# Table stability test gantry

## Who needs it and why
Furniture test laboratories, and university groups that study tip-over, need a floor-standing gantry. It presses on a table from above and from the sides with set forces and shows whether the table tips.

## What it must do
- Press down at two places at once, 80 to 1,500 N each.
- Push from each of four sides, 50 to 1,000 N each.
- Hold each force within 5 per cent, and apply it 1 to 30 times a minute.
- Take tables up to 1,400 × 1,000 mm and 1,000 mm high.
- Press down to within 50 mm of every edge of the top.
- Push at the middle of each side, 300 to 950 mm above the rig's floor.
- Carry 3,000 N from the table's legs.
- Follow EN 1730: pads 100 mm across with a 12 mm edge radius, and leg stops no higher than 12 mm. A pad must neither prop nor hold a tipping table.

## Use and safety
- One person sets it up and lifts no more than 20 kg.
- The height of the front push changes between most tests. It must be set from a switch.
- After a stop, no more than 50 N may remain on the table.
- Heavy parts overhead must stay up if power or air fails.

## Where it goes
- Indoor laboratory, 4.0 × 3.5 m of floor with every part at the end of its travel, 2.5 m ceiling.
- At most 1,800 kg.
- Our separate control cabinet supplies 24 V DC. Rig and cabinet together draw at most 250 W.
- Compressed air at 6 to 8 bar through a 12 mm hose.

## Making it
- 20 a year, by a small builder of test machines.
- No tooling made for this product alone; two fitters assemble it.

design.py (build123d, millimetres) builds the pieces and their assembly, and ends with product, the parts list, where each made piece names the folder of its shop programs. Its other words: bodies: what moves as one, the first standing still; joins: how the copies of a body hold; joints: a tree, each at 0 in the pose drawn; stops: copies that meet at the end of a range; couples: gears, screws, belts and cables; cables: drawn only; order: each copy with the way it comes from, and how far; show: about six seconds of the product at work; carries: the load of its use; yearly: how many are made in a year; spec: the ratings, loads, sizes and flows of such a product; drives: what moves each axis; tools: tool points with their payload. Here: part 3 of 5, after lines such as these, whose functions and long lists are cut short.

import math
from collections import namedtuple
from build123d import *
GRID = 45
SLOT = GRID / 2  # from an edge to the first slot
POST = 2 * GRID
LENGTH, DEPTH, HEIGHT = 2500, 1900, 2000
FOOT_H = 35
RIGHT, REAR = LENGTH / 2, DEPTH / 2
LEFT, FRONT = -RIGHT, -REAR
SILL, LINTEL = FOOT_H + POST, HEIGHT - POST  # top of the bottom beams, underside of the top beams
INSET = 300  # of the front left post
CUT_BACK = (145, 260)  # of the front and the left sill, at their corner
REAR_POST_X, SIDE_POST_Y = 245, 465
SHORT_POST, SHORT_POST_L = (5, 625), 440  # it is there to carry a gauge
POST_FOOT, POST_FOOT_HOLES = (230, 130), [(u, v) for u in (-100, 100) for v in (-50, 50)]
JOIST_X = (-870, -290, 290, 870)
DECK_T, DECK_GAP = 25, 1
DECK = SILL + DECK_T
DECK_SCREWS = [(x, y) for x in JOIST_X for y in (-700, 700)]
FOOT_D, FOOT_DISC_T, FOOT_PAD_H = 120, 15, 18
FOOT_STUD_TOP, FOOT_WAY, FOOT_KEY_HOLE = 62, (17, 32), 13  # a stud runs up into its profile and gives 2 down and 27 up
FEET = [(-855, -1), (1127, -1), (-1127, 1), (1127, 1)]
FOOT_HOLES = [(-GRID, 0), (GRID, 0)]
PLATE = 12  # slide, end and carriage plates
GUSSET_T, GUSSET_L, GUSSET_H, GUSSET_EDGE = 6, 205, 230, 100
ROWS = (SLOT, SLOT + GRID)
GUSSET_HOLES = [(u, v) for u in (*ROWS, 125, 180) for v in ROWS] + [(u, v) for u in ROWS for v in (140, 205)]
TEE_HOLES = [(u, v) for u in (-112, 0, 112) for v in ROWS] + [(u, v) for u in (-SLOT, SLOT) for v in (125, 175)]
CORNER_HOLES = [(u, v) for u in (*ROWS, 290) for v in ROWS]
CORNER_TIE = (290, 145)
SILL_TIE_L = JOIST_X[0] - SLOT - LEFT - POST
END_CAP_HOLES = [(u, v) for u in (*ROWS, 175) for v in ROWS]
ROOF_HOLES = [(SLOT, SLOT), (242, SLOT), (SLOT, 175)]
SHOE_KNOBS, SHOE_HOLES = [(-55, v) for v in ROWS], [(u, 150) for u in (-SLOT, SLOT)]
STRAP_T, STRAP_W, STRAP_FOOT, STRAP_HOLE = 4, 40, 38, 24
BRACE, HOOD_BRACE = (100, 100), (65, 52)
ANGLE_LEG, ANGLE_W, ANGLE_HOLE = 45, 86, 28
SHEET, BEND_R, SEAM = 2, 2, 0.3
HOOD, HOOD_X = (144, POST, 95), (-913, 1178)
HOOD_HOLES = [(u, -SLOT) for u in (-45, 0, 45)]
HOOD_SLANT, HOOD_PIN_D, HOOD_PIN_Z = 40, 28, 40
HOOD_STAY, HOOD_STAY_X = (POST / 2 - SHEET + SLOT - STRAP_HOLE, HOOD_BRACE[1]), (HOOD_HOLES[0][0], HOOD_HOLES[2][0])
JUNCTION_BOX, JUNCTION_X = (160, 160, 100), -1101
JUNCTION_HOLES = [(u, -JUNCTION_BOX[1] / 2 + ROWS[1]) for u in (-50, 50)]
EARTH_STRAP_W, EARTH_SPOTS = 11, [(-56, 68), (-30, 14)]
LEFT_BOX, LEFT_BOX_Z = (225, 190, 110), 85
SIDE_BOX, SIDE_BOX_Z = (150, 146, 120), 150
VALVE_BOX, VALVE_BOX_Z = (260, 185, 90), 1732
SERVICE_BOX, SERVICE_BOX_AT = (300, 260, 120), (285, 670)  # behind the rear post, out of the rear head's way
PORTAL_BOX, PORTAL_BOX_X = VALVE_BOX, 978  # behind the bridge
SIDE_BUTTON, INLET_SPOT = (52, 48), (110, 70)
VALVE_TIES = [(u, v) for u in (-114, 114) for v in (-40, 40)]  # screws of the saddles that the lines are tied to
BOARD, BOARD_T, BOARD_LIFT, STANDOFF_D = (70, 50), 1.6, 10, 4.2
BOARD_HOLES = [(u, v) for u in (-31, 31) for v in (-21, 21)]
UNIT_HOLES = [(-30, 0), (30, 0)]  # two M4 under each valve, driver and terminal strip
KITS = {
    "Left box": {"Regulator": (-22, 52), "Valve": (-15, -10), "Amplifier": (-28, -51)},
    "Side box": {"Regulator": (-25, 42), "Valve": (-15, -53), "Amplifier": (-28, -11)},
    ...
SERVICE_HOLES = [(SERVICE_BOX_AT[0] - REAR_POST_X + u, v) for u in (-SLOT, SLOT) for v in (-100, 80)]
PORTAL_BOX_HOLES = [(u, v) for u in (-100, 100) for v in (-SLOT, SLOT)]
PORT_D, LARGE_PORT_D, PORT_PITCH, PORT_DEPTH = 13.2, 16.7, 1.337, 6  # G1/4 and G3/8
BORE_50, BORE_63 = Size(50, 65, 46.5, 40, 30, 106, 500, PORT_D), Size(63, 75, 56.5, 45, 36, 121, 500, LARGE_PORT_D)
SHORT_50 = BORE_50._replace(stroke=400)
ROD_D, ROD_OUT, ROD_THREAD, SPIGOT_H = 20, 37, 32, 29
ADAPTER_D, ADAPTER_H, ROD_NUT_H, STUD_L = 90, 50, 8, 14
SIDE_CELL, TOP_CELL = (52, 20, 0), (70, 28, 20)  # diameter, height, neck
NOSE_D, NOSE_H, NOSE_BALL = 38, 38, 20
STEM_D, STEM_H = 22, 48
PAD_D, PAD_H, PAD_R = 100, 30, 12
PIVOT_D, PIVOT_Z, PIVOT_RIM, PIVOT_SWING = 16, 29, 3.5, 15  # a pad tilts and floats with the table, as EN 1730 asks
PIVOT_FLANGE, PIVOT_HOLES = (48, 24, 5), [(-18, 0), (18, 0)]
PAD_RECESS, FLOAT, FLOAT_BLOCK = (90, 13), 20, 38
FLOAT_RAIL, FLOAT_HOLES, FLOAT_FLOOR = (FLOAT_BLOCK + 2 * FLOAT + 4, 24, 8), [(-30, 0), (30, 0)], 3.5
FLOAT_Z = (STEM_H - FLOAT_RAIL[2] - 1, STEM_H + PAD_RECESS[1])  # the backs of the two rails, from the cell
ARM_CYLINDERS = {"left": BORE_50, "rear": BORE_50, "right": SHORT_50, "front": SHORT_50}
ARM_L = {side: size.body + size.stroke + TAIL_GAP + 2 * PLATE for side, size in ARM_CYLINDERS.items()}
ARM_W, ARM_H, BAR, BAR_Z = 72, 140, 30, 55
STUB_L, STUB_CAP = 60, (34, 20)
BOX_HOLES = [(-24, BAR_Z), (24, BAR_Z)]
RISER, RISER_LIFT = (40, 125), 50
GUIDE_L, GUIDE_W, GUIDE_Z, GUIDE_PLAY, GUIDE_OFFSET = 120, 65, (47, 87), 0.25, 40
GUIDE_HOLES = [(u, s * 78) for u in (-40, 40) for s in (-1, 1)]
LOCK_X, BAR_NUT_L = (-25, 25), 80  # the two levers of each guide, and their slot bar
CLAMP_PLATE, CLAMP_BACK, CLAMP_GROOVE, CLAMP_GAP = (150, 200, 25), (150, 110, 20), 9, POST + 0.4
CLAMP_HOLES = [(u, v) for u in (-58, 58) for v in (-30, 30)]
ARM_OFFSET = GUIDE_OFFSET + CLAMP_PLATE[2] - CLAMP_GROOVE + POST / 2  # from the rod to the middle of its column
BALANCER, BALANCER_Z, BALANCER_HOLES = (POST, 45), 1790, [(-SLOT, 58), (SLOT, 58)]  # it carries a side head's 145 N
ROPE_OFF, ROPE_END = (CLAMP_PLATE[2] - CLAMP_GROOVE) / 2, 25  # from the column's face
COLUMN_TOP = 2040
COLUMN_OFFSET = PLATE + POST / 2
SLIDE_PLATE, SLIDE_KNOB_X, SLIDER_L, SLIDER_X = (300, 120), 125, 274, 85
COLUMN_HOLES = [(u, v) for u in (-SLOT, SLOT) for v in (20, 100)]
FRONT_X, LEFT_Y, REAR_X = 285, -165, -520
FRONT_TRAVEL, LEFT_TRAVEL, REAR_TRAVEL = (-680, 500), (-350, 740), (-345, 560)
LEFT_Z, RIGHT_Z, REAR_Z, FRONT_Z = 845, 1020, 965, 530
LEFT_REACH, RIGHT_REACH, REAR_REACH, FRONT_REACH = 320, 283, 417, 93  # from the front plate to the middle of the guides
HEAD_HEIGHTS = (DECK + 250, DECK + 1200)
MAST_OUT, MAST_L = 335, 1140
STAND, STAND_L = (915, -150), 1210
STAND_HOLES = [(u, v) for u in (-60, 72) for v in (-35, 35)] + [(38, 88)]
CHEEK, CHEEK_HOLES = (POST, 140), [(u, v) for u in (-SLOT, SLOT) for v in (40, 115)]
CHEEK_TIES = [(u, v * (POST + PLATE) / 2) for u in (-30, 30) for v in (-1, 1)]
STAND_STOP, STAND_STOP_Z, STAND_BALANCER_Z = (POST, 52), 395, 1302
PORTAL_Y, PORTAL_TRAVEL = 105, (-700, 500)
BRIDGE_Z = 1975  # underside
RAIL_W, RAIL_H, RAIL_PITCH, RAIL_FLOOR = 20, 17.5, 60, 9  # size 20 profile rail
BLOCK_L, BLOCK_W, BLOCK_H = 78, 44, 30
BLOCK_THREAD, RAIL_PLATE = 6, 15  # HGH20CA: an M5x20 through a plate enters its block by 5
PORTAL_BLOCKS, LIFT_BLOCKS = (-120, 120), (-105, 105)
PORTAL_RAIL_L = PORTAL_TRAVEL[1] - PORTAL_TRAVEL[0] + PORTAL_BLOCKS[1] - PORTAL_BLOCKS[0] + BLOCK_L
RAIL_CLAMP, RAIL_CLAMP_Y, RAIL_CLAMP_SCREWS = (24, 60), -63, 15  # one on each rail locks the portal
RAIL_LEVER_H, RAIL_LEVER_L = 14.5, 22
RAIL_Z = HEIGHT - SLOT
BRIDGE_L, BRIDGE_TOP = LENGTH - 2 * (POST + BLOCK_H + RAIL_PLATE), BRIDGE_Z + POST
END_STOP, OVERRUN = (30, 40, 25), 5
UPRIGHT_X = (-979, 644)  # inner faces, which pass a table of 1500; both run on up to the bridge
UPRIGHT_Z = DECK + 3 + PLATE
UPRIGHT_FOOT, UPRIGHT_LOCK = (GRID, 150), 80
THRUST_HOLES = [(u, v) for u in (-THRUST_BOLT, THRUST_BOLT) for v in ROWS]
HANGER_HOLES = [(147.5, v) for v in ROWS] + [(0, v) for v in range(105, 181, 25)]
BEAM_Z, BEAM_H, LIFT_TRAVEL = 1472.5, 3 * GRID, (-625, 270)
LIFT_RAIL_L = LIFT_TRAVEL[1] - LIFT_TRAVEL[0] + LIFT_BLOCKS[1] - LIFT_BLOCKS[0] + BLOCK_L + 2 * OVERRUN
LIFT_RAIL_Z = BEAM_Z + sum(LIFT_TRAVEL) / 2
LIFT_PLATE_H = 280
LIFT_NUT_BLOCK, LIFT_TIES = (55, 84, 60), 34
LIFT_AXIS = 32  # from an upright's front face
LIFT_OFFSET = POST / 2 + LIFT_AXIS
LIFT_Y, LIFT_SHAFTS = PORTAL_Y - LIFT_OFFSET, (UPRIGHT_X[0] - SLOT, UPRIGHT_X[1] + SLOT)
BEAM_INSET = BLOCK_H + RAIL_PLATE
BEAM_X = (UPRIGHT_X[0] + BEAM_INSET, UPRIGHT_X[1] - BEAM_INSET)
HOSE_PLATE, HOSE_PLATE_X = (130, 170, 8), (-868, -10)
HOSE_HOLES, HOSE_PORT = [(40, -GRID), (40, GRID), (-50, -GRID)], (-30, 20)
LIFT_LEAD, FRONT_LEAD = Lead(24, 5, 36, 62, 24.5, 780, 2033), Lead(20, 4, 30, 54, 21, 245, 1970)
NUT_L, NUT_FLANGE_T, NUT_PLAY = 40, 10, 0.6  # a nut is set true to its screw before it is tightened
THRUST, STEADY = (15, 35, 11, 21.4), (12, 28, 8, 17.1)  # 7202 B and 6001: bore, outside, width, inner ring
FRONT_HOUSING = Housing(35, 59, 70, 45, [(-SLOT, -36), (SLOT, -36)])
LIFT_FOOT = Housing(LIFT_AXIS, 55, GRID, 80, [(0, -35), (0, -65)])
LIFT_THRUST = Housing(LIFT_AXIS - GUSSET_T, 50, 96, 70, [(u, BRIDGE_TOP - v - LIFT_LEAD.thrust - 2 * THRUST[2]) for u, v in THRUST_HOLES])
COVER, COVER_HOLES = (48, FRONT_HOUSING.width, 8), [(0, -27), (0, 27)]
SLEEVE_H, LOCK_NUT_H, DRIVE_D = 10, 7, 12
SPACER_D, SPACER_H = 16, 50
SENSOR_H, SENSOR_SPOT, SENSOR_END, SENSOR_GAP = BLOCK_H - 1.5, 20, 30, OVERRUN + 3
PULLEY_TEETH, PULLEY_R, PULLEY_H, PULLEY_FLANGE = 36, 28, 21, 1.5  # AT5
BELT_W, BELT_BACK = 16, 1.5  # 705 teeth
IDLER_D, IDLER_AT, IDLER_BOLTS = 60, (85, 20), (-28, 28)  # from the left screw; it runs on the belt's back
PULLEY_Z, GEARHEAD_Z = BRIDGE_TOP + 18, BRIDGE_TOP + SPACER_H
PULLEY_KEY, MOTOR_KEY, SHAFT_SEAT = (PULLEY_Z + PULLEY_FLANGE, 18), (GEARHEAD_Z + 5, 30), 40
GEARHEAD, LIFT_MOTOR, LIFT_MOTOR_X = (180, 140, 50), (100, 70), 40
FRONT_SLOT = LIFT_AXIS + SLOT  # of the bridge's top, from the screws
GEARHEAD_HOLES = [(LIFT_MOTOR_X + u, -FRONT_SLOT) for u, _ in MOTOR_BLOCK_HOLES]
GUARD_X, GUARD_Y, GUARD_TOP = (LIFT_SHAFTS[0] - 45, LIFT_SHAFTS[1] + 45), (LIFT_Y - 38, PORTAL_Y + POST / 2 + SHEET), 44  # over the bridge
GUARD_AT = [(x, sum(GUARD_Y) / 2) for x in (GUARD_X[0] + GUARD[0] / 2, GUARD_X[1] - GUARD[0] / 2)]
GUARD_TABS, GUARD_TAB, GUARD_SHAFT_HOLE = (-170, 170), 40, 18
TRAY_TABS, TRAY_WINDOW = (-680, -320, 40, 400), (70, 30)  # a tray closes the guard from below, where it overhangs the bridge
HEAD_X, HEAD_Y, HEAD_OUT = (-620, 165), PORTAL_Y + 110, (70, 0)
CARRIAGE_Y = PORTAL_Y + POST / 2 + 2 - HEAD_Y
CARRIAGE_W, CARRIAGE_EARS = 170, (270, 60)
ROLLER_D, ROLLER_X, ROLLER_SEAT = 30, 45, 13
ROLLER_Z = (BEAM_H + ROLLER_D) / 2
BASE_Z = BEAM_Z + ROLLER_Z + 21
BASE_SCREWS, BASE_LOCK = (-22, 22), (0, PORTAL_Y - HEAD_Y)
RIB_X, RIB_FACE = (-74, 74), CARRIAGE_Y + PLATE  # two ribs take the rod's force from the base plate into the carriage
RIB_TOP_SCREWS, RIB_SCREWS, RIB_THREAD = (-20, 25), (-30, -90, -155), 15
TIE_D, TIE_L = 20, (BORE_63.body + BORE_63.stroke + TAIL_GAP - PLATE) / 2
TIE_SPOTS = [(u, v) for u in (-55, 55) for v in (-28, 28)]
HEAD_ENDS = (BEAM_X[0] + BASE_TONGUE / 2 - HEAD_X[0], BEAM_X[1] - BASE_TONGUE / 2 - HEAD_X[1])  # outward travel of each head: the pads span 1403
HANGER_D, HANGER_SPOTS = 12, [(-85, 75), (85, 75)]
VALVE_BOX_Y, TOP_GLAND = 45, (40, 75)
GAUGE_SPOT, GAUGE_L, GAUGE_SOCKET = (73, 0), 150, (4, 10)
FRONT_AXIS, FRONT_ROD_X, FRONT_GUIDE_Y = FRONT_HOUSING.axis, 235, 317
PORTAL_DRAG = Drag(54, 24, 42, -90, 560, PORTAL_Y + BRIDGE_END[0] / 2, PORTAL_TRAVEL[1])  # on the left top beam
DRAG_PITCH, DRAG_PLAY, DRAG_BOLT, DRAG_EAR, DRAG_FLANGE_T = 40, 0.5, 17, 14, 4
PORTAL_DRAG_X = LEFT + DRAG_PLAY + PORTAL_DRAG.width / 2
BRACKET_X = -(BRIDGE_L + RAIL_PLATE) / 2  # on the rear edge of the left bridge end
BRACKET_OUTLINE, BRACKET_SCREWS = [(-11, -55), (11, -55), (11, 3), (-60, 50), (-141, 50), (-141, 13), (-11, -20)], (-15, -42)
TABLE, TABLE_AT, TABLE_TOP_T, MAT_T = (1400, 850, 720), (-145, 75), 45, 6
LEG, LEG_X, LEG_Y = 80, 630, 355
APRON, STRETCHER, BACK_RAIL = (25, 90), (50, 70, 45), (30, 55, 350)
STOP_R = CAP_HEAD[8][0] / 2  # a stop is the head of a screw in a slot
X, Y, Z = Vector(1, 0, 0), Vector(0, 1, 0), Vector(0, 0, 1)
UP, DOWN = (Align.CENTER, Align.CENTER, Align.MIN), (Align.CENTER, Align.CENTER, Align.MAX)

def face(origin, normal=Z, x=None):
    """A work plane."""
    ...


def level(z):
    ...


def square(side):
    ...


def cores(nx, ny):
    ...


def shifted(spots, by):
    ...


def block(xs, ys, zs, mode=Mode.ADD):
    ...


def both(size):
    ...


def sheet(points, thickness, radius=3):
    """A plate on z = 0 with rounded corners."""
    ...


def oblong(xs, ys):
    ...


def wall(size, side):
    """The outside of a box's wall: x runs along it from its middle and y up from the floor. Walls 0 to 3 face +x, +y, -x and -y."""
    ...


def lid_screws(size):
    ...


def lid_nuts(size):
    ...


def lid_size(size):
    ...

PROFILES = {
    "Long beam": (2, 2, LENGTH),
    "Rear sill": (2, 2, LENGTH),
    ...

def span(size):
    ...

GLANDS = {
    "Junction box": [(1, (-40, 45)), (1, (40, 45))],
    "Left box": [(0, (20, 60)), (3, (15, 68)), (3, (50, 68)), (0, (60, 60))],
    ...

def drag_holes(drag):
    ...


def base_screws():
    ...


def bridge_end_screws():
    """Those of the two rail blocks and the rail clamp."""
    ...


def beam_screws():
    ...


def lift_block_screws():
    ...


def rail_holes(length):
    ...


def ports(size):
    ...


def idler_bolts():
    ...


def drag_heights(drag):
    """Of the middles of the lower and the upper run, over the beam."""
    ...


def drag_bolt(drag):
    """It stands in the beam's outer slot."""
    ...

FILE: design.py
def make_table():
    width, depth, height = TABLE
    under = height - TABLE_TOP_T
    with BuildPart() as table:
        block(both(width), both(depth), (under, height))
        with GridLocations(2 * LEG_X, 2 * LEG_Y, 2, 2):
            Box(LEG, LEG, under, align=UP)
        with Locations((0, 0, under)):
            with GridLocations(0, 2 * LEG_Y + LEG - APRON[0] - 10, 1, 2):
                Box(2 * LEG_X, *APRON, align=DOWN)
            with GridLocations(2 * LEG_X + LEG - APRON[0] - 10, 0, 2, 1):
                Box(APRON[0], 2 * LEG_Y, APRON[1], align=DOWN)
        with Locations((-LEG_X, 0, STRETCHER[2]), (LEG_X, 0, STRETCHER[2])):
            Box(STRETCHER[0], 2 * LEG_Y, STRETCHER[1], align=UP)
        with Locations((0, LEG_Y, BACK_RAIL[2])):
            Box(2 * LEG_X, *BACK_RAIL[:2], align=UP)
    return table.part


def make_mat():
    with BuildPart() as mat:
        sheet(oblong(*(both(s - 30) for s in TABLE[:2])), MAT_T, 5)
    return mat.part


# Where each copy stands, which body it moves with, and the step that fits it

places, bodies, benches, slotted = {}, {"frame": []}, {}, []
joins, joints, stops, couples, drives, tools = [], [], [], [], [], []


def xyz(vector):
    return [round(v, 4) for v in vector]


class Bench:
    """A sub-assembly that is built aside: it has its own coordinates, body and steps."""

    def __init__(self, name, plane=Plane.XY, body="frame", steps=None):
        self.name, self.plane, self.body = name, plane, body
        self.steps = [] if steps is None else steps
        benches.setdefault(name, self)

    def point(self, point):
        return self.plane.from_local_coords(Vector(point))

    def way(self, way):
        return self.point(way) - self.plane.origin

    def aside(self, name, plane=Plane.XY, body=None):
        return Bench(name, Plane(self.plane.location * plane.location), body or self.body)

    def seen_from(self, plane=Plane.XY, body=None):
        """The same sub-assembly in other coordinates, or another of its bodies."""
        view = self.aside(self.name, plane, body)
        view.steps = self.steps
        return view

    def add(self, piece, plane, body=None):
        places.setdefault(piece, []).append(self.plane.location * plane.location)
        copy = f"{piece}-{len(places[piece])}"
        bodies.setdefault(body or self.body, []).append(copy)
        return copy

    def step(self, copies, way, travel):
        self.steps.append({"put": copies, "from": xyz(self.way(way)), "travel": travel} if self.steps else {"put": copies})
        return copies

    def fit(self, piece, plane, way=None, travel=80, body=None):
        return self.step([self.add(piece, plane, body)], way or plane.z_dir, travel)[0]

    def fit_unit(self, fixed, moving, plane, body, way=None, travel=80):
        """The two parts of a bought unit, which go in together."""
        return self.step([self.add(fixed, plane), self.add(moving, plane, body)], way or plane.z_dir, travel)

    def mount(self, other, way, travel):
        """Brings a sub-assembly in; what is fitted to it later is a step of this one."""
        self.steps.append({"group": other.name, "steps": other.steps})
        self.steps.append({"put": ["@" + other.name], "from": xyz(self.way(way)), "travel": travel})
        other.steps = self.steps

    def profile(self, piece, plane, way=Z, travel=150):
        """A profile, with a step that slides its slot nuts in beforehand."""
        nx, ny, length = PROFILES[piece]
        copy, nuts = self.add(piece, plane), []
        own = self.aside(f"{copy} with its nuts", plane)
        own.step([copy], Z, 0)
        own.step(nuts, Z, length + SLIDER_L)
        slotted.append((own.plane, nx * SLOT, ny * SLOT, length, nuts))
        self.mount(own, way, travel)
        return copy

    def slot(self, point, normal):
        """The profile behind a point: its direction and its list of nuts."""
        inside = self.point(Vector(point) - normal)
        for plane, half_x, half_y, length, nuts in slotted:
            p = plane.to_local_coords(inside)
            if abs(p.X) < half_x and abs(p.Y) < half_y and 0 < p.Z < length:
                return self.plane.to_local_coords(self.plane.origin + plane.z_dir), nuts
        raise ValueError(f"no profile at {inside}")

    def into_slot(self, piece, point, normal):
        along, nuts = self.slot(point, normal)
        nuts.append(self.add(piece, face(point, normal, along)))
        return nuts[-1]

    def screws(self, piece, plane, spots=((0, 0),), travel=None):
        """Screws whose heads bear on a plane."""
        copies = [self.add(piece, face(plane.from_local_coords(spot), plane.z_dir, plane.x_dir)) for spot in spots]
        return self.step(copies, plane.z_dir, travel or thread_of(piece)[1] + 5)

    def bolts(self, piece, plane, spots, grip, travel=None):
        """Screws through a part of thickness grip into slot nuts; the plane is the profile's face."""
        for spot in spots:
            self.into_slot(f"Slot nut M{thread_of(piece)[0]}", plane.from_local_coords(spot), plane.z_dir)
        return self.screws(piece, plane.offset(grip), spots, travel)

    def gusset(self, piece, corner, u, v, normal, holes, thickness=GUSSET_T, screw="Button screw M8x16"):
        """A flat plate on profiles, either side up; where it covers a profile's end, longer screws go into the cores."""
        turned_over = u.cross(v).dot(normal) < 0
        copy = self.fit(piece, face(Vector(corner) + normal * thickness * turned_over, u.cross(v), u), normal, 40)
        plane = face(corner, normal, u)
        spots = [(a, -b if turned_over else b) for a, b in holes]
        ends = [s for s in spots if abs(self.slot(plane.from_local_coords(s), normal)[0].dot(normal)) > 0.5]
        if len(ends) < len(spots):
            self.bolts(screw, plane, [s for s in spots if s not in ends], thickness)
        if ends:
            self.screws("Button screw M8x25", plane.offset(thickness), ends)
        return copy

    def strap(self, piece, corner, first, second):
        """A brace or an angle in the corner between two faces, given by their normals."""
        self.fit(piece, face(corner, first, second), first + second, 30 if piece == "Angle" else 2 * BRACE[0])
        reach, across = (ANGLE_HOLE, (-SLOT, SLOT)) if piece == "Angle" else (BRACE[0] + STRAP_HOLE, (0,))
        for normal, along in ((first, second), (second, first)):
            self.bolts("Button screw M8x16", face(corner, normal, along), [(reach, v) for v in across], STRAP_T)

    def stop_screw(self, point, normal):
        return self.bolts("Cap screw M8x12", face(point, normal), [(0, 0)], 0)[0]

    def clinch(self, part, plane, spots):
        """Clinch nuts behind a sheet whose outer face is the plane."""
        nuts = [self.add("Clinch nut", face(plane.from_local_coords((*spot, -SHEET)), -plane.z_dir, plane.x_dir)) for spot in spots]
        joins.extend([nut, part, "press"] for nut in self.step(nuts, -plane.z_dir, 10))

    def saddles(self, plane, spots, grip=SHEET):
        """Saddles for cable ties behind a sheet whose outer face is the plane, with their screws."""
        self.step([self.add("Tie saddle", face(plane.from_local_coords((*spot, -grip)), -plane.z_dir, plane.x_dir)) for spot in spots], -plane.z_dir, 15)
        self.screws("Button screw M4x10", plane, spots)

    def through_wall(self, piece, plane, spot, room=14):
        """A gland, button or socket with its nut behind the sheet."""
        seat = face(plane.from_local_coords(spot), plane.z_dir, plane.x_dir)
        copy = self.fit(piece, seat, travel=40)
        self.fit(f"{piece} nut", face(seat.offset(-SHEET).origin, -plane.z_dir, plane.x_dir), travel=room)
        return copy


def thread_of(piece):
    """Diameter and length, from a name that ends like M8x20."""
    d, length = piece.rpartition(" M")[2].split("x")
    return int(d), int(length)


def slide(name, on, moves, at, axis, travel, held=None, ends=(), after=None):
    joint = {"name": name, "type": "slide", "on": on, "moves": moves, "at": xyz(at), "axis": xyz(axis), "range": list(travel)}
    joints.append(joint | ({"holds_by": held if held == "load" else list(held)} if held else {}) | ({"after": after} if after else {}))
    stops.extend({"joint": name, "at": value, "between": list(pair)} for value, pair in zip(travel, ends))


def hinge(name, on, at, axis):
    joints.append({"name": name, "type": "hinge", "on": on, "moves": name, "at": xyz(at), "axis": xyz(axis)})


def ball(name, on, at, axis, **kind):
    joints.append({"name": name, "type": "ball", "on": on, "moves": name, "at": xyz(at), "axis": xyz(axis)} | kind)


def drawn_back(reach):
    return GUIDE_L / 2 + PLATE - reach

def build_cage(cage):
    """Base, deck, posts, top beams and all that ties them together."""
    middle = (DEPTH - POST) / 2
    low, high, side_x = FOOT_H + POST / 2, HEIGHT - POST / 2, RIGHT - POST / 2
    inset_x = LEFT + INSET + POST / 2

    sill_x, sill_y = LEFT + CUT_BACK[0], FRONT + CUT_BACK[1]

    cage.profile("Rear sill", face((LEFT, middle, low), X))
    cage.profile("Side beam", face((side_x, FRONT + POST, low), Y))
    cage.profile("Front sill", face((sill_x, -middle, low), X))
    cage.profile("Left sill", face((-side_x, sill_y, low), Y))
    for x in JOIST_X:
        cage.profile("Joist", face((x, FRONT + POST, low), Y))
        for s in (-1, 1):
            cage.strap("Angle", (x + SLOT, s * (REAR - POST), low), X, Y * -s)
    cage.profile("Sill tie", face((LEFT + POST, sill_y + POST / 2, low), X))
    for x, inward in ((LEFT + POST, X), (LEFT + POST + SILL_TIE_L, -X)):
        cage.strap("Angle", (x, sill_y + POST, low), inward, Y)
    askew = X.rotate(Axis.Z, math.degrees(math.asin(SLOT / GRID)))
    for x, y, way in [(x, s * middle, askew) for x, s in FEET] + [(x, 0, Y) for x in JOIST_X]:
        under = face((x, y, FOOT_H), -Z, way)
        cage.fit("Foot disc", under, travel=30)
        cage.bolts("Sunk screw M8x25", under, FOOT_HOLES, FOOT_DISC_T)
        cage.fit("Levelling foot", face((x, y, 0)), -Z, FOOT_STUD_TOP)
    deck = cage.fit("Deck", level(SILL))
    cage.bolts("Deck screw M8x35", level(SILL), DECK_SCREWS, DECK_T)

    for spot in ((inset_x, -middle), (side_x, -middle), (side_x, middle), (-side_x, middle), (REAR_POST_X, middle), (side_x, SIDE_POST_Y)):
        cage.profile("Post", face((*spot, SILL)))
    for s in (-1, 1):
        cage.profile("Long beam", face((LEFT, s * middle, high), X))
    for s in (-1, 1):
        cage.profile("Side beam", face((s * side_x, FRONT + POST, high), Y))
    for z, up in ((FOOT_H, Z), (HEIGHT, -Z)):
        cage.gusset("Gusset", (RIGHT, FRONT, z), -X, up, -Y, GUSSET_HOLES)
        for s, piece in ((-1, "Corner tie"), (1, "Gusset")):
            cage.gusset("Corner tie", (s * RIGHT, REAR, z), X * -s, up, Y, GUSSET_HOLES)
            cage.gusset(piece, (s * RIGHT, REAR, z), -Y, up, X * s, GUSSET_HOLES)
    cage.gusset("Gusset", (LEFT + INSET, FRONT, FOOT_H), X, Z, -Y, GUSSET_HOLES)
    cage.gusset("Gusset", (RIGHT, FRONT, FOOT_H), Y, Z, X, GUSSET_HOLES)
    cage.gusset("Tee gusset", (inset_x, FRONT, HEIGHT), X, -Z, -Y, TEE_HOLES)
    cage.gusset("Corner plate", (RIGHT, FRONT, LINTEL), Y, Z, X, CORNER_HOLES)
    cage.saddles(face((RIGHT + GUSSET_T, FRONT, LINTEL), X), [CORNER_TIE], GUSSET_T)
    cage.gusset("End cap", (LEFT, FRONT, LINTEL), Y, Z, -X, END_CAP_HOLES)
    for corner, along, normal in (((sill_x, FRONT, FOOT_H), Y, -X), ((LEFT, sill_y, FOOT_H), X, -Y)):
        cage.gusset("Sill cap", corner, along, Z, normal, shifted(cores(2, 2), (GRID, GRID)))
    cage.gusset("Roof plate", (LEFT, FRONT, HEIGHT), X, Y, Z, ROOF_HOLES)
    cage.gusset("Shoe plate", (RIGHT, SIDE_POST_Y, FOOT_H), Y, Z, X, SHOE_HOLES, PLATE, "Button screw M8x20")
    cage.bolts("Knob 32 M8x20", face((RIGHT, SIDE_POST_Y, FOOT_H), X), SHOE_KNOBS, PLATE)
    outer, inner = SLOT, POST - SLOT
    for x, y, away in (
        (LEFT + INSET + POST, FRONT + outer, X),
        (RIGHT - POST, FRONT + outer, -X),
        (RIGHT - outer, FRONT + POST, Y),
        (RIGHT - outer, REAR - POST, -Y),
        (RIGHT - POST, REAR - inner, -X),
        (LEFT + POST, REAR - inner, X),
        (REAR_POST_X + POST / 2, REAR - inner, X),
    ):
        cage.strap("Brace", (x, y, SILL), Z, away)
    cage.strap("Angle", (REAR_POST_X - POST / 2, middle, LINTEL), -Z, -X)
    cage.strap("Angle", (side_x, SIDE_POST_Y + POST / 2, LINTEL), -Z, Y)

    for x, inward in zip(HOOD_X, (X, -X)):
        hood = cage.seen_from(face((x, -middle, HEIGHT)))
        hood.fit("Hood", Plane.XY)
        hood.bolts("Button screw M8x12", Plane.XY, HOOD_HOLES[1:2], SHEET)
        hood.step([hood.add("Hood stay", face((u, POST / 2 - SHEET, SHEET), Z, -Y)) for u in HOOD_STAY_X], Z, 100)
        hood.bolts("Button screw M8x16", Plane.XY, HOOD_HOLES[::2], SHEET + STRAP_T)
        for u in HOOD_STAY_X:
            eye = Vector(u, POST / 2, SHEET + HOOD_STAY[1] + STRAP_HOLE)
            hood.screws("Button screw M8x16", face(eye - Y * (SHEET + STRAP_T), -Y))
            hood.fit("Nut M8", face(eye, Y), travel=20)
        if x < 0:
            hood.fit("Hood pin", face((SHEET - HOOD[0] / 2, 0, HOOD_PIN_Z), X), -Y)
            for s in (-1, 1):
                hood.screws("Button screw M8x16", face((s * HOOD[0] / 2, 0, HOOD_PIN_Z), X * s))
        else:
            hood.screws("Button screw M8x16", face((HOOD[0] / 2 + GUSSET_T, 0, HOOD_PIN_Z), X))
            hood.fit("Nut M8", face((HOOD[0] / 2 - SHEET, 0, HOOD_PIN_Z), -X), travel=20)
        corner = inward * HOOD[0] / 2 + Y * SLOT
        hood.fit("Hood brace", face(corner, Z, inward))
        hood.bolts("Button screw M8x16", face(corner, Z, inward), [(HOOD_BRACE[0] + STRAP_HOLE, 0)], STRAP_T)
        eye = corner + Z * (HOOD_BRACE[1] + STRAP_HOLE)
        hood.screws("Button screw M8x16", face(eye + inward * STRAP_T, inward))
        hood.fit("Nut M8", face(eye - inward * SHEET, -inward), travel=20)

    junction = cage.seen_from(face((JUNCTION_X, FRONT + JUNCTION_BOX[1] / 2, HEIGHT + GUSSET_T)))
    junction.fit("Junction box", Plane.XY)
    benches["junction box"] = junction
    junction.bolts("Button screw M8x20", level(-GUSSET_T), JUNCTION_HOLES, GUSSET_T + SHEET)
    fit_glands(junction, "Junction box", JUNCTION_BOX)
    junction.fit("Earth strap", wall(JUNCTION_BOX, 3), travel=20)
    junction.saddles(wall(JUNCTION_BOX, 3).offset(SHEET), EARTH_SPOTS, 2 * SHEET)
    cover, _ = start_lid(junction, "Junction lid", JUNCTION_BOX)
    cover.fit("Junction cap", face((0, 0, 0), -Z))
    cover.screws("Button screw M8x12", level(SHEET))
    screw_lid(junction, cover, JUNCTION_BOX)

    post = cage.aside("short post", face((*SHORT_POST, DECK)))
    post.profile("Service post", level(PLATE))
    post.fit("Post foot", Plane.XY, -Z)
    post.screws("Sunk screw M8x30", face((0, 0, 0), -Z), cores(2, 2))
    cage.mount(post, Z, 100)
    post.screws("Black screw M8x25", level(PLATE), POST_FOOT_HOLES)
    service = hang_box(cage, "Service box", SERVICE_BOX, face((SERVICE_BOX_AT[0], REAR, SERVICE_BOX_AT[1]), Y, -X), SERVICE_HOLES)
    service.through_wall("Socket", wall(SERVICE_BOX, 3), INLET_SPOT)
    close(service, "Service lid", SERVICE_BOX)
    return deck


def hang_box(bench, piece, size, plane, holes):
    """A box with its units, on spacers; the plane is the profile's face."""
    case = bench.aside(piece.lower(), plane.offset(STRAP_T))
    case.fit(piece, Plane.XY)
    fit_glands(case, piece, size)
    fit_kit(case, piece, size)
    bench.step([case.add("Box spacer", face((*spot, -STRAP_T))) for spot in holes], plane.z_dir, 20)
    bench.mount(case, plane.z_dir, 100)
    case.bolts("Button screw M8x16", level(-STRAP_T), holes, STRAP_T + SHEET, 120)
    return case


def fit_glands(bench, name, size):
    for side, spot in GLANDS[name]:
        bench.through_wall("Gland", wall(size, side), spot)


def fit_kit(bench, piece, size):
    """Valves, drivers and the board, on the floor of a box."""
    case = f"{piece}-{len(places[piece])}"
    for unit, spot in KITS[piece].items():
        if unit == "Amplifier":
            spots = shifted(BOARD_HOLES, spot)
            standoffs = bench.step([bench.add("Standoff", face(s)) for s in spots], -Z, 15)
            joins.extend([standoff, case, "press"] for standoff in standoffs)
            bench.fit(unit, face((*spot, BOARD_LIFT)), travel=size[2])
            bench.screws("Cap screw M3x8", level(BOARD_LIFT + BOARD_T), spots)
        else:
            bench.fit(unit, face((*spot, SHEET)), travel=size[2])
            bench.screws("Button screw M4x10", face(spot, -Z), UNIT_HOLES)


def start_lid(bench, piece, size):
    cover = bench.aside(f"lid of the {bench.name} on the {bench.body}", face((0, 0, size[2]), -Z))
    copy = cover.fit(piece, Plane.XY)
    for side in (1, 3):
        cover.clinch(copy, wall(lid_size(size), side), lid_nuts(size))
    return cover, copy


def screw_lid(bench, cover, size, travel=None):
    bench.mount(cover, Z, 40)
    for side in (1, 3):
        bench.screws("Button screw M4x6", wall(size, side), lid_screws(size), travel)


def close(bench, piece, size, travel=None):
    screw_lid(bench, start_lid(bench, piece, size)[0], size, travel)


def fit_cylinder(bench, name, piece, size, out=0):
    """A cylinder whose rod leaves along z; out is how far it has run."""
    pair = bench.step([bench.add(f"{piece} barrel", Plane.XY), bench.add(f"{piece} rod", level(ROD_OUT + out), name)], -Z, 900)
    slide(name, bench.body, name, bench.point((0, 0, 0)), bench.way(Z), (-out, size.stroke - out))
    area = math.pi * size.bore**2 / 4
    drives.append({"joint": name, "by": pair, "rated": round(0.6 * area, -1), "peak": round(0.8 * area, -1), "speed": 500})
    return pair[0]


def dress_cylinder(bench, name, barrel, size, cell, switches, hoses, out=0):
    """Flow controls, the switches for overtravel and home, adapter and load cell; gives the rod's body at the face of the cell."""
    for k, (port, toward) in enumerate(zip(ports(size), hoses)):
        bench.fit("Elbow" if size.port == PORT_D else "Large elbow", face(port.origin, X, toward), travel=15)
        benches[f"{name} port {k}"] = bench.seen_from(face(port.origin, X, toward))
    for k, (z, side) in enumerate(switches):
        seat = face((size.square / 2, side.Y * size.square / 2 or -size.square / 2, z), Z, Z.cross(side))
        joins.append([bench.fit("Reed switch", seat, side, 20), barrel, "clamp"])
        benches[f"{name} switch {k}"] = bench.seen_from(seat)
    rod = bench.seen_from(level(ROD_OUT + out), name)
    benches[f"{name} cell"] = rod.seen_from(level(ROD_NUT_H + ADAPTER_H + cell[1][2] + cell[1][1] / 2))
    rod.fit("Rod nut", Plane.XY)
    rod.fit("Adapter", level(ROD_NUT_H))  # jammed by the rod nut; the studs beyond it take thread locker
    rod.fit(cell[0], level(ROD_NUT_H + ADAPTER_H))
    return rod.seen_from(level(ROD_NUT_H + ADAPTER_H + sum(cell[1][1:])))


def fit_tail_studs(bench, seat, size):
    """They take thread locker in a cylinder's rear cap, and slide in the plate that lies on the seat."""
    bench.screws("Set screw M8x25", seat.offset(PLATE - 5), square(size.square))


def fit_pad(rod, name):
    """A pad on two crossed slides under a ball joint, so that it neither props nor holds a table that tips."""
    pivot, runner, body = (f"{name} {part}" for part in ("pivot", "float", "pad"))
    unit = rod.aside(body, body=body)
    pad = unit.fit("Pad", level(STEM_H))
    across, lower = face((0, 0, 0), Z, Y), face((0, 0, FLOAT_Z[1]), -Z)
    upper = across.offset(FLOAT_Z[0])
    first, middle, second = unit.step([unit.add("Float rail", upper, pivot), unit.add("Float block", upper, runner), unit.add("Float rail", lower)], -Z, 30)
    unit.screws("Black screw M4x10", lower.offset(FLOAT_FLOOR), FLOAT_HOLES)
    unit.step([unit.add("Pivot stem", across, rod.body), unit.add("Pivot foot", across, pivot)], -Z, 20)
    unit.seen_from(body=pivot).screws("Black screw M4x10", face((0, 0, FLOAT_Z[0] - PIVOT_FLANGE[2]), -Z, Y), PIVOT_HOLES)
    rod.mount(unit, Z, 30)
    ball(pivot, rod.body, rod.point((0, 0, PIVOT_Z)), rod.way(Z), range=[-PIVOT_SWING, PIVOT_SWING], holds_by="load")
    slide(runner, pivot, runner, rod.point(upper.origin), rod.way(Y), (-FLOAT, FLOAT), "load", [(middle, first)] * 2)
    slide(body, runner, body, rod.point(lower.origin), rod.way(X), (-FLOAT, FLOAT), "load", [(second, middle)] * 2)
    tools.append({"on": pad, "at": xyz(rod.point((0, 0, STEM_H + PAD_H))), "payload_kg": 2})


def build_vertical_head(beam, side, x, out):
    name = f"{side} vertical"
    head = beam.aside(f"{name} head", face((x, HEAD_Y, 0)), f"{name} head")
    plate = head.fit("Carriage plate", face((0, RIB_FACE, BEAM_Z), -Y))
    head.step([head.add("Head rib", face((u - PLATE / 2, 0, BASE_Z), X)) for u in RIB_X], Y, 30)
    head.screws("Sunk screw M6x25", face((0, CARRIAGE_Y, BASE_Z), -Y), [(u, v) for u in RIB_X for v in RIB_SCREWS])
    for k, (u, v) in enumerate(square(2), 1):
        seat, roller = face((u * ROLLER_X, CARRIAGE_Y, BEAM_Z + v * ROLLER_Z), -Y), f"{name} roller {k}"
        head.fit_unit("Roller stud", "Roller", seat, roller, travel=30)
        head.fit("Nut M10", face(seat.offset(-PLATE).origin, Y), travel=20)
        hinge(roller, head.body, head.point(seat.offset(SLOT).origin), Y)

    tower = head.aside(f"{name} cylinder")
    bottom, top = BASE_Z - TIE_L, BASE_Z + PLATE + TIE_L
    base = tower.fit("Base plate", level(BASE_Z))
    tower.screws("Stud M8x40", level(BASE_Z + PLATE / 2 + 20), TIE_SPOTS)
    for z, way in ((bottom, -Z), (BASE_Z + PLATE, Z)):
        tower.step([tower.add("Parallel rod", face((*spot, z))) for spot in TIE_SPOTS], way, 30)
    cylinder = tower.seen_from(face((0, 0, bottom), -Z))
    barrel = fit_cylinder(cylinder, f"{name} rod", "Vertical", BORE_63, out)
    for piece, seat in (("Lower plate", face((0, 0, bottom), -Z)), ("Top plate", level(top))):
        tower.fit(piece, seat, travel=180)
        tower.screws("Sunk screw M8x30", seat.offset(PLATE), TIE_SPOTS)
        if piece == "Lower plate":
            tower.screws("Sunk screw M8x25", seat.offset(PLATE), square(BORE_63.square))
    fit_tail_studs(tower, level(top), BORE_63)
    rod = dress_cylinder(cylinder, f"{name} rod", barrel, BORE_63, ("Vertical cell", TOP_CELL), ((-395, Y), (-565, -Y)), (-Z, Z), out)
    fit_pad(rod, name)
    if out:
        gauge = tower.seen_from(face((*GAUGE_SPOT, bottom - PLATE), -Z))
        gauge.fit("Travel gauge", Plane.XY)
        tower.screws("Cap screw M6x20", level(bottom), [GAUGE_SPOT])
        gauge.fit("Gauge plug", face((*GAUGE_SOCKET, GAUGE_L)), travel=15)
    tower.fit("Gland", face((*TOP_GLAND, top + PLATE)))

    valves = tower.aside(f"{name} valve box", face((0, VALVE_BOX_Y, VALVE_BOX_Z), Y, -X))
    valves.fit("Valve box", Plane.XY)
    roof, eyes = wall(VALVE_BOX, 1), [(u, v - VALVE_BOX_Y) for u, v in HANGER_SPOTS]
    valves.step([valves.add("Box hanger", face(roof.from_local_coords(eye), Y)) for eye in eyes], Y, 20)
    valves.screws("Button screw M6x12", face(roof.offset(-SHEET).origin, -Y, X), eyes)
    fit_glands(valves, "Valve box", VALVE_BOX)
    fit_kit(valves, "Valve box", VALVE_BOX)
    valves.saddles(face((0, 0, 0), -Z), VALVE_TIES)
    close(valves, "Valve lid", VALVE_BOX)
    tower.mount(valves, Y, 120)
    tower.screws("Cap screw M6x25", level(top + PLATE), HANGER_SPOTS)

    head.mount(tower, Y, 250)
    head.screws("Cap screw M6x25", level(BASE_Z + PLATE), base_screws())
    beam.mount(head, X if x > 0 else -X, 600)
    lock = head.screws("Knob 32 M8x50", level(BEAM_Z + BEAM_H / 2 + 50), [BASE_LOCK])[0]
    return plate, base, lock


def fit_rail(bench, piece, plane, length, blocks, body, travel=60):
    """A rail with its blocks, which are run aside for the screws under them."""
    rail = bench.add(piece, plane)
    runners = [bench.add("Rail block", face(plane.from_local_coords((u, 0)), plane.z_dir, plane.x_dir), body) for u in blocks]
    bench.step([rail, *runners], plane.z_dir, travel)
    covered = [spot for spot in rail_holes(length) if any(abs(spot[0] - u) < BLOCK_L / 2 + 5 for u in blocks)]
    for spots in ([spot for spot in rail_holes(length) if spot not in covered], covered):
        bench.bolts("Cap screw M5x20", plane, spots, RAIL_FLOOR, 45)
    run = math.copysign(blocks[1] - blocks[0] + BLOCK_L + 12, -sum(blocks))
    bench.steps[-1]["aside"] = dict.fromkeys(runners, xyz(bench.way(plane.x_dir * run)))
    return rail


def fit_end_stops(bench, plane, length, travel=80):
    """One at each end of a rail."""
    for end in (-1, 1):
        spot = (end * (length + END_STOP[0]) / 2, 0)
        bench.fit("End stop", face(plane.from_local_coords(spot), plane.z_dir, plane.x_dir), travel=travel)
        bench.bolts("Cap screw M8x35", plane, [spot], END_STOP[2], travel)


def fit_drag_chain(cage, name, piece, drag, track, body, way):
    """The track is the beam's top, with its x toward the fixed end."""
    benches[name], benches[f"{name} bend"] = cage.seen_from(track), cage.seen_from(track, body)
    cage.fit_unit(piece, f"{piece} bend", track, body, way, 300)
    cage.bolts("Button screw M8x16", track, [drag_bolt(drag)], DRAG_FLANGE_T)
    flange = face((drag.end - DRAG_FLANGE_T, 0, drag_heights(drag)[1]), -X)
    benches[f"{name} bend"].screws("Black screw M4x10", flange, drag_holes(drag))


def fit_lead_screw(bench, name, side, lead, piece, carriage, nut_z):
    """A screw on the z axis, with its nut, bearings and blocks; the profile that carries them is toward -x."""
    axis, foot_block, thrust_block = (LIFT_AXIS, LIFT_FOOT, LIFT_THRUST) if side == "Lift" else (FRONT_AXIS, FRONT_HOUSING, FRONT_HOUSING)
    screw, nut = bench.step([bench.add(piece, level(lead.thrust), name), bench.add(f"{side} nut", level(nut_z), carriage)], Z, 1900)
    bench.seen_from(body=carriage).screws("Cap screw M6x20", level(nut_z + NUT_FLANGE_T), [(0, -lead.ears), (0, lead.ears)])
    hinge(name, bench.body, bench.point((0, 0, lead.thrust)), Z)

    def bolt_block(size, top):
        grip = size.length + axis - size.axis
        bench.bolts(f"Cap screw M8x{5 * round(grip / 5) + 10}", face((-axis, 0, top), X), size.bolts, grip)

    foot = bench.aside(f"foot of the {name}")
    foot.fit(f"{side} foot block", level(lead.foot))
    rings = foot.fit_unit("Foot bearing outer", "Foot bearing inner", level(lead.foot - STEADY[2]), name, travel=20)
    joins.append([rings[1], screw, "press"])  # the journal is k5, but drawn at its nominal size
    bench.mount(foot, -Z, 20)
    bolt_block(foot_block, lead.foot)
    top = lead.thrust + 2 * THRUST[2]
    bench.fit(f"{side} thrust block", level(top), travel=300)
    bolt_block(thrust_block, top)
    for k in range(2):
        bench.fit_unit("Thrust bearing outer", "Thrust bearing inner", level(lead.thrust + k * THRUST[2]), name, travel=260)
    bench.fit("Bearing cover", level(top), travel=240)
    bench.screws("Button screw M5x16", level(top + COVER[2]), COVER_HOLES)
    bench.fit("Sleeve", level(top), travel=240, body=name)
    for k in range(2):
        bench.fit("Lock nut", level(top + SLEEVE_H + k * LOCK_NUT_H), travel=240, body=name)
    return screw, nut


def fit_proximity_switch(bench, plane):
    bench.fit("Proximity switch", plane, travel=30)
    bench.bolts("Cap screw M5x20", plane, [(0, 0)], RAIL_FLOOR)


def build_portal(cage):
    """The bridge on its rails, with the uprights, the crossbeam and the two vertical heads."""
    rail_y = PORTAL_Y + sum(PORTAL_TRAVEL) / 2
    for s in (-1, 1):
        seat = face((s * (RIGHT - POST), rail_y, RAIL_Z), X * -s)
        rail = fit_rail(cage, "Portal rail", seat, PORTAL_RAIL_L, [u + PORTAL_Y - rail_y for u in PORTAL_BLOCKS], "portal", 200)
        fit_end_stops(cage, seat, PORTAL_RAIL_L, 200)
        clamp = cage.seen_from(face((seat.origin.X, PORTAL_Y + RAIL_CLAMP_Y, RAIL_Z), X * -s, Y * -s), "portal")
        _, lever = clamp.step([clamp.add("Rail clamp", Plane.XY), clamp.add("Rail clamp lever", face((0, -RAIL_W / 2 - RAIL_LEVER_L, RAIL_LEVER_H), -Y, X * s))], Z, 60)

    portal = cage.aside("portal", body="portal")
    beam = portal.aside("crossbeam", body="crossbeam")
    crossbeam = beam.profile("Crossbeam", face((BEAM_X[0], PORTAL_Y, BEAM_Z), X))
    (left, left_base, left_lock), (right, right_base, right_lock) = (build_vertical_head(beam, *head) for head in zip(("left", "right"), HEAD_X, HEAD_OUT))
    sides = [(face((x, PORTAL_Y, 0), Z, X * s), Y * -s) for x, s in zip(UPRIGHT_X, (1, -1))]  # with the way to the front, in their own coordinates
    ends = []
    for side, fore in sides:
        end, seat = beam.seen_from(side), face((BLOCK_H, 0, BEAM_Z), X, fore)
        ends.append(end.fit("Lift plate", seat, -X))
        end.screws("Cap screw M8x35", face(seat.origin, -X), beam_screws())
        end.fit("Lift nut block", face(fore * LIFT_OFFSET + (-SLOT, 0, BEAM_Z), Z, -Y), -X)
        end.screws("Cap screw M8x35", seat.offset(RAIL_PLATE), shifted(square(LIFT_TIES), (LIFT_OFFSET, 0)))
    free = HEAD_X[1] - HEAD_X[0] - CARRIAGE_EARS[0]
    slide("left head", "crossbeam", "left vertical head", (HEAD_X[0], PORTAL_Y, BEAM_Z), X, (HEAD_ENDS[0], free + HEAD_ENDS[1]), (left_lock, crossbeam), [(left_base, ends[0]), (left, right)], {"right head": HEAD_ENDS[1]})
    slide("right head", "crossbeam", "right vertical head", (HEAD_X[1], PORTAL_Y, BEAM_Z), X, (HEAD_ENDS[0] - free, HEAD_ENDS[1]), (right_lock, crossbeam), [(right, left), (right_base, ends[1])], {"left head": HEAD_ENDS[0]})
    for x in HOSE_PLATE_X:
        seat = face((x, PORTAL_Y - POST / 2, BEAM_Z), -Y)
        beam.fit("Hose plate", seat, X)
        beam.bolts("Button screw M8x20", seat, HOSE_HOLES, HOSE_PLATE[2])
        beam.fit("Hose tee", face(seat.offset(HOSE_PLATE[2]).from_local_coords(HOSE_PORT), -Y, -Z))
    portal.mount(beam, Z, 100)

    for name, (side, fore) in zip(("left", "right"), sides):
        leg = portal.aside(f"{name} upright", side)
        leg.profile("Upright", face((-SLOT, 0, UPRIGHT_Z)))
        seat = face(fore * SLOT + Z * LIFT_RAIL_Z, X, Z)
        fit_rail(leg, "Lift rail", seat, LIFT_RAIL_L, [u + BEAM_Z - LIFT_RAIL_Z for u in LIFT_BLOCKS], "crossbeam")
        fit_end_stops(leg, seat, LIFT_RAIL_L)
        for run, way in zip(LIFT_TRAVEL, (Z, -Z)):
            fit_proximity_switch(leg, face(fore * -SLOT + Z * (BEAM_Z + run) - way * (LIFT_PLATE_H / 2 + SENSOR_SPOT), X, way))
        leg.fit("Upright foot", face((-SLOT, 0, UPRIGHT_Z - PLATE)), -Z)
        leg.screws("Sunk screw M8x30", face((-SLOT, 0, UPRIGHT_Z - PLATE), -Z), cores(1, 2))
        leg.screws("Knob 32 M8x20", level(DECK + 20), [(-SLOT, UPRIGHT_LOCK)])  # it only steadies the foot
        portal.mount(leg, side.x_dir * -1, 100)
        leg.seen_from(body="crossbeam").screws("Cap screw M5x20", face((BEAM_INSET, 0, BEAM_Z), X, fore), lift_block_screws())

    portal.profile("Bridge", face((-BRIDGE_L / 2, PORTAL_Y, BRIDGE_Z + POST / 2), X), travel=250)
    for side, fore in sides:
        for normal, holes in ((fore, HANGER_HOLES), (-fore, HANGER_HOLES + THRUST_HOLES)):
            portal.seen_from(side).gusset("Hanger plate", normal * POST / 2 + (-SLOT, 0, BRIDGE_TOP), X, -Z, normal, holes)
    for s in (-1, 1):
        portal.fit("Bridge end", face((-s * BRACKET_X - RAIL_PLATE / 2, PORTAL_Y, RAIL_Z), X), X * s)
        portal.screws("Cap screw M8x35", face((s * (BRIDGE_L / 2 + RAIL_PLATE), PORTAL_Y, BRIDGE_Z + POST / 2), X * s), cores(2, 2))
    build_lift_drive(portal)

    cage.mount(portal, Z, 2200)
    for s in (-1, 1):
        portal.screws("Cap screw M5x20", face((s * BRIDGE_L / 2, PORTAL_Y, RAIL_Z), X * -s), bridge_end_screws())
    close(hang_box(portal, "Portal box", PORTAL_BOX, face((PORTAL_BOX_X, PORTAL_Y + POST / 2, BRIDGE_Z + POST / 2), Y, -X), PORTAL_BOX_HOLES), "Valve lid", PORTAL_BOX, 60)
    behind = Vector(BRACKET_X, PORTAL_DRAG.end + GUSSET_T, BRIDGE_TOP)
    portal.fit("Chain bracket", face(behind, -Y), Y)
    portal.screws("Cap screw M6x20", face(behind, Y, -X), [(0, v) for v in BRACKET_SCREWS])
    fit_drag_chain(cage, "portal chain", "Portal chain", PORTAL_DRAG, face((PORTAL_DRAG_X, 0, HEIGHT), Z, Y), "portal", Z)
    clear = {"left reach": drawn_back(LEFT_REACH), "right reach": drawn_back(RIGHT_REACH), "rear reach": drawn_back(REAR_REACH)}
    slide("portal", "frame", "portal", (0, PORTAL_Y, RAIL_Z), Y, PORTAL_TRAVEL, (lever, rail), [("Rail block-1", "End stop-1"), ("Rail block-2", "End stop-2")], clear)
    slide("lift", "portal", "crossbeam", (0, PORTAL_Y, BEAM_Z), Z, LIFT_TRAVEL)


def build_lift_drive(portal):
    """The two screws hang from the bridge's front; the motor turns the right one, and a toothed belt the left."""
    rotors, pulleys = [], []
    for side, x in zip(("left", "right"), LIFT_SHAFTS):
        name, shaft = f"{side} lift screw", portal.seen_from(face((x, LIFT_Y, 0), Z, -Y))
        screw, nut = fit_lead_screw(shaft, name, "Lift", LIFT_LEAD, name.capitalize(), "crossbeam", BEAM_Z + LIFT_NUT_BLOCK[2] / 2)
        rotors.append(shaft.seen_from(body=name))
    seat = face((0, LIFT_Y + FRONT_SLOT, BRIDGE_TOP))
    portal.fit("Guard tray", seat, travel=100)
    portal.bolts("Button screw M8x12", seat, [(x, 0) for x in TRAY_TABS], SHEET)
    for rotor in rotors:
        rotor.fit("Pulley key", level(PULLEY_KEY[0]), X, 10)
        pulleys.append(rotor.fit("Pulley", level(PULLEY_Z), travel=100))
        rotor.screws("Set screw M5x8", face((-DRIVE_D / 2 - 8, 0, PULLEY_Z + PULLEY_H / 2), -X), travel=PULLEY_R)
    belt = portal.add("Belt", face((LIFT_SHAFTS[0], LIFT_Y, PULLEY_Z + (PULLEY_H - BELT_W) / 2)))
    portal.steps.append({"put": [belt], "in_place": "wound"})
    seat = face((LIFT_SHAFTS[0] + IDLER_AT[0], LIFT_Y + IDLER_AT[1], BRIDGE_TOP))
    portal.step([portal.add("Tensioner", seat.offset(SHEET)), portal.add("Idler", seat.offset(PULLEY_Z - BRIDGE_TOP), "idler")], Y, 60)
    portal.bolts("Button screw M8x20", seat, idler_bolts(), SHEET + 6)
    hinge("idler", "portal", seat.offset(PULLEY_Z - BRIDGE_TOP).origin, Z)
    for piece, (x, y) in zip(("Left guard", "Right guard"), GUARD_AT):
        portal.fit(piece, face((x, y, BRIDGE_TOP + GUARD_TOP), -Z), Z, 140)
        portal.bolts("Button screw M8x12", face((x, PORTAL_Y + POST / 2, BRIDGE_TOP - SLOT), Y), [(u, 0) for u in GUARD_TABS], SHEET)
    motor = portal.seen_from(face((LIFT_SHAFTS[1], LIFT_Y, GEARHEAD_Z), Z, -X))
    rotor.fit("Motor key", level(MOTOR_KEY[0]), X, 10)
    motor.fit("Motor block", face((LIFT_MOTOR_X, -FRONT_SLOT, -SPACER_H)), Z, 60)
    pair = motor.step([motor.add("Lift motor", Plane.XY), rotor.add("Lift motor shaft", level(GEARHEAD_Z))], Z, 60)
    motor.bolts("Cap screw M8x110", level(-SPACER_H), GEARHEAD_HOLES, SPACER_H + GEARHEAD[2])
    couples.append({"follows": "right lift screw", "drive": "lift", "ratio": -360 / LIFT_LEAD.pitch, "between": [screw, nut], "unit": True})
    couples.append({"follows": "left lift screw", "drive": "right lift screw", "between": pulleys, "belt": belt})
    drives.append({"joint": "lift", "by": pair, "rated": 3300, "peak": 3300, "speed": 8})  # its driver is set to 5 A

def build_arm(bench, side, plane, reach, carriage, after=None):
    """A horizontal head: its cylinder between two bars, in the guides of its carriage; two levers lock each bar."""
    arm = bench.aside(f"{side} arm", plane, f"{side} arm")
    size, length = ARM_CYLINDERS[side], ARM_L[side]
    kind, bar = ("Short", "Short bar") if size is SHORT_50 else ("Horizontal", "Arm bar")
    cylinder = arm.seen_from(face((-PLATE, 0, 0), X, -Y))
    barrel = fit_cylinder(cylinder, f"{side} rod", kind, size)
    seats = (face((-PLATE, 0, 0), X, Y), face((PLATE - length, 0, 0), -X, -Y))
    plates = [arm.fit("Black arm plate" if side == "right" else "Arm plate", seats[0])]
    arm.screws("Sunk screw M8x25", seats[0].offset(PLATE), square(size.square))
    bars = []
    for s, name in ((-1, "lower"), (1, "upper")):
        own = arm.aside(f"{side} {name} bar with its nut")
        bars.append(own.fit(bar, face((PLATE - length, 0, s * BAR_Z), X)))
        own.fit("Bar nut", face((-reach, 0, s * (BAR_Z + BAR / 2)), Z * s), X, reach + BAR_NUT_L, carriage)
        arm.mount(own, Z * s, 80)
    arm.screws("Sunk screw M8x30", seats[0].offset(PLATE), [(0, -BAR_Z), (0, BAR_Z)])
    plates.append(arm.fit("Arm plate" if side == "front" else "Black arm plate", seats[1]))
    fit_tail_studs(arm, seats[1], size)
    arm.screws("Sunk screw M8x30", seats[1].offset(PLATE), [(0, BAR_Z)] if side != "front" else [(0, -BAR_Z), (0, BAR_Z)])
    if side != "front":
        tail = face((-length, 0, -BAR_Z), -X)
        arm.fit("Arm stub", tail)
        arm.fit("Stub cap", tail.offset(STUB_L))
        arm.screws("Sunk screw M8x110", tail.offset(STUB_L + STUB_CAP[1]))
    rod = dress_cylinder(cylinder, f"{side} rod", barrel, size, ("Horizontal cell", SIDE_CELL), ((-55, X), (55 - span(size), X)), {"front": (Y, Y), "left": (-Z, Y)}.get(side, (-Z, -Z)))
    tip = level(NOSE_H - NOSE_BALL / 2)
    nose, _ = rod.step([rod.add("Nose", Plane.XY), rod.add("Nose ball", tip, f"{side} nose ball")], Z, 80)
    ball(f"{side} nose ball", rod.body, rod.point(tip.origin), rod.way(Z), slack=True)
    tools.append({"on": nose, "at": xyz(rod.point((0, 0, NOSE_H))), "payload_kg": 2})

    if side != "front":
        piece, size, height = ("Left box", LEFT_BOX, LEFT_BOX_Z) if side == "left" else ("Side box", SIDE_BOX, SIDE_BOX_Z)
        back, holes, screw = seats[1].offset(PLATE), BOX_HOLES, "Button screw M6x12"
        if side != "left":
            arm.fit("Box riser", back)
            back = back.offset(GUSSET_T)
            arm.screws("Button screw M6x16", back, holes)
            holes, screw = shifted(holes, (0, RISER_LIFT)), "Button screw M6x8"
        case = benches[f"{side} box"] = arm.seen_from(face((back.origin.X - size[0] / 2, ARM_W / 2, height), -Y))
        case.fit(piece, Plane.XY, -X)
        arm.screws(screw, back.offset(SHEET), holes)
        if side != "left":
            case.through_wall("Stop button", face((0, 0, 0), -Z), (SIDE_BUTTON[0], -SIDE_BUTTON[1]), size[2])
        fit_glands(case, piece, size)
        fit_kit(case, piece, size)
        if side == "left":
            cover, rim = start_lid(case, "Left lid", size)
            joins.append([rim, cover.fit("Window", level(SHEET)), "glue"])
            screw_lid(case, cover, size)
        else:
            close(case, "Side lid", size)

    cradle = arm.seen_from(face((-reach, GUIDE_OFFSET, 0)), carriage)
    liners, guides = [], []
    for s in (-1, 1):
        liners.append(cradle.fit("Guide liner", face((0, -GUIDE_OFFSET, s * (BAR_Z + BAR / 2)), Z * s), travel=20))
        guides.append(cradle.fit("Reach guide", face((0, 0, 0), Z * -s, X * -s), Z * s, 40))
        cradle.screws("Lever M6x25", face((0, -GUIDE_OFFSET, s * GUIDE_Z[1]), Z * s, -Y), [(0, x) for x in LOCK_X])
    travel = (drawn_back(reach), length - PLATE - GUIDE_L / 2 - reach)
    return arm, cradle, (f"{side} reach", carriage, arm.body, arm.point((-reach, 0, 0)), arm.way(X), travel, (liners[0], bars[0]), [(plate, guides[0]) for plate in plates], after)


def build_side_head(bench, side, column, plane, reach, heights, reach_after=None, height_after=None, lower_stop=None, balancer_z=BALANCER_Z):
    """An arm on a clamp that four handles draw onto its column; a balancer carries it while they are loose."""
    carriage = f"{side} clamp"
    arm, cradle, reach_slide = build_arm(bench, side, plane, reach, carriage, reach_after)
    slide(*reach_slide)
    plate = cradle.fit("Clamp plate", face((0, 0, 0), Y))
    cradle.screws("Cap screw M6x75", face((0, -GUIDE_W, 0), -Y), GUIDE_HOLES)
    bench.mount(arm, bench.plane.to_local_coords(bench.plane.origin + arm.way(-Y)), 150)
    cradle = arm.seen_from(face((-reach, GUIDE_OFFSET, 0)), carriage)
    near = CLAMP_PLATE[2] - CLAMP_GROOVE
    outside = near + POST + CLAMP_BACK[2] - CLAMP_GROOVE
    cradle.step([cradle.add("Clamp spring", face((u, CLAMP_PLATE[2], v), Y)) for u, v in CLAMP_HOLES], Y, 100)
    back = cradle.fit("Clamp back", face((0, outside, 0), -Y), Y)
    cradle.screws("Handle M8x115", face((0, outside, 0), Y), CLAMP_HOLES)
    post, z = cradle.seen_from(body=bench.body), cradle.plane.origin.Z
    seat = face((0, near, balancer_z - z), -Y)
    post.fit("Balancer", seat)
    post.bolts("Button screw M8x16", seat, BALANCER_HOLES, STRAP_T)
    eye = face((0, ROPE_OFF, CLAMP_PLATE[1] / 2))
    cradle.fit("Rope end", eye, travel=20)
    benches[f"{side} balancer"], benches[f"{side} rope end"] = post.seen_from(seat), cradle.seen_from(eye)
    travel = [h - z for h in heights]
    ends = [(plate, post.stop_screw((SLOT, near, run + s * (CLAMP_PLATE[1] / 2 + STOP_R)), -Y)) if s > 0 or not lower_stop else (back, lower_stop) for run, s in zip(travel, (-1, 1))]
    slide(f"{side} height", bench.body, carriage, cradle.point((0, near + POST / 2, 0)), Z, travel, (back, column), ends, height_after)


def start_column(cage, side, middle, inward):
    """A column with its two slide plates; its y points into the cage."""
    bench = cage.aside(f"{side} column", face(middle, Z, inward.cross(Z)), f"{side} column")
    column = bench.profile("Column", level(FOOT_H))
    plates = []
    for z in (FOOT_H, LINTEL):
        plates.append(bench.fit("Slide plate", face((0, COLUMN_OFFSET, z), -Y), Y))
        bench.bolts("Sunk screw M8x20", face((0, POST / 2, z), Y, -X), COLUMN_HOLES, PLATE)
    return bench, column, plates[0]


def hang_column(cage, bench, plate, axis, travel, beam, after=None):
    """Brings a column to its beams and screws it to the sliders that wait in their slots; its knobs draw them tight."""
    cage.mount(bench, bench.way(-Y), 1000)
    for z in (LINTEL, FOOT_H):
        seat = face((0, COLUMN_OFFSET, z), -Y)
        for v in ROWS:
            bench.into_slot("Column slider", seat.from_local_coords((0, v)), -Y)
        bench.screws("Button screw M6x20", seat.offset(PLATE), [(s * SLIDER_X, v) for s in (-1, 1) for v in ROWS])
        for knob, v in zip(("Knob 25 M8x20", "Knob 32 M8x20"), ROWS[::-1]):
            bench.screws(knob, seat.offset(PLATE), [(s * SLIDE_KNOB_X, v) for s in (-1, 1)])
    foot = bench.point((0, COLUMN_OFFSET, FOOT_H + SLOT))
    ends = [(plate, cage.stop_screw(foot + axis * (run + s * (SLIDE_PLATE[0] / 2 + STOP_R)), bench.way(-Y))) for run, s in zip(travel, (-1, 1))]
    slide(bench.name, "frame", bench.body, foot, axis, travel, (plate, beam), ends, after)


def build_side_columns(cage):
    for side, middle, inward, z, reach, axis, travel, beam in (
        ("left", (LEFT - COLUMN_OFFSET, LEFT_Y, 0), X, LEFT_Z, LEFT_REACH, Y, LEFT_TRAVEL, "Left sill-1"),
        ("rear", (REAR_X, REAR + COLUMN_OFFSET, 0), -Y, REAR_Z, REAR_REACH, X, REAR_TRAVEL, "Rear sill-1"),
    ):
        bench, column, plate = start_column(cage, side, middle, inward)
        back = {f"{side} reach": drawn_back(reach)}
        clear = ({"left height": 150}, None) if side == "left" else (None, back)
        build_side_head(bench, side, column, face((ARM_OFFSET, reach, z), Z, Y), reach, HEAD_HEIGHTS, *clear)
        if side == "left":
            top = face((0, 0, COLUMN_TOP), Z, -Y)
            bench.fit("Mast arm", top)
            bench.profile("Mast", face((0, -MAST_OUT, COLUMN_TOP - MAST_L)), -Y)
            bench.screws("Cap screw M8x30", top.offset(PLATE), cores(2, 2) + [(MAST_OUT, 0)])
        hang_column(cage, bench, plate, axis, travel, beam, back)


def build_stand(cage):
    """The short post of the right head, bolted to the deck."""
    stand = cage.aside("stand", face((*STAND, DECK)))
    post = stand.profile("Stand post", level(PLATE))
    stand.fit("Stand foot", Plane.XY, -Z)
    stand.screws("Sunk screw M8x30", face((0, 0, 0), -Z), cores(2, 2))
    for s in (-1, 1):
        seat = face((0, s * POST / 2, PLATE), Y * s, X * -s)
        stand.fit("Stand cheek", seat)
        stand.bolts("Button screw M8x20", seat, CHEEK_HOLES, PLATE)
    stand.screws("Sunk screw M6x25", face((0, 0, 0), -Z), CHEEK_TIES)
    seat = face((0, -POST / 2, STAND_STOP_Z - DECK - STAND_STOP[1] / 2), -Y)
    stop = stand.fit("Stand stop", seat)
    stand.bolts("Button screw M8x20", seat, cores(2, 1), PLATE)
    plane = face((-RIGHT_REACH, ARM_OFFSET, RIGHT_Z - DECK), Z, -X)
    build_side_head(stand, "right", post, plane, RIGHT_REACH, (STAND_STOP_Z + CLAMP_BACK[1] / 2, DECK + 950), None, {"right reach": drawn_back(RIGHT_REACH)}, stop, STAND_BALANCER_Z)
    cage.mount(stand, -Y, 400)
    stand.screws("Cap screw M8x30", level(PLATE), STAND_HOLES)
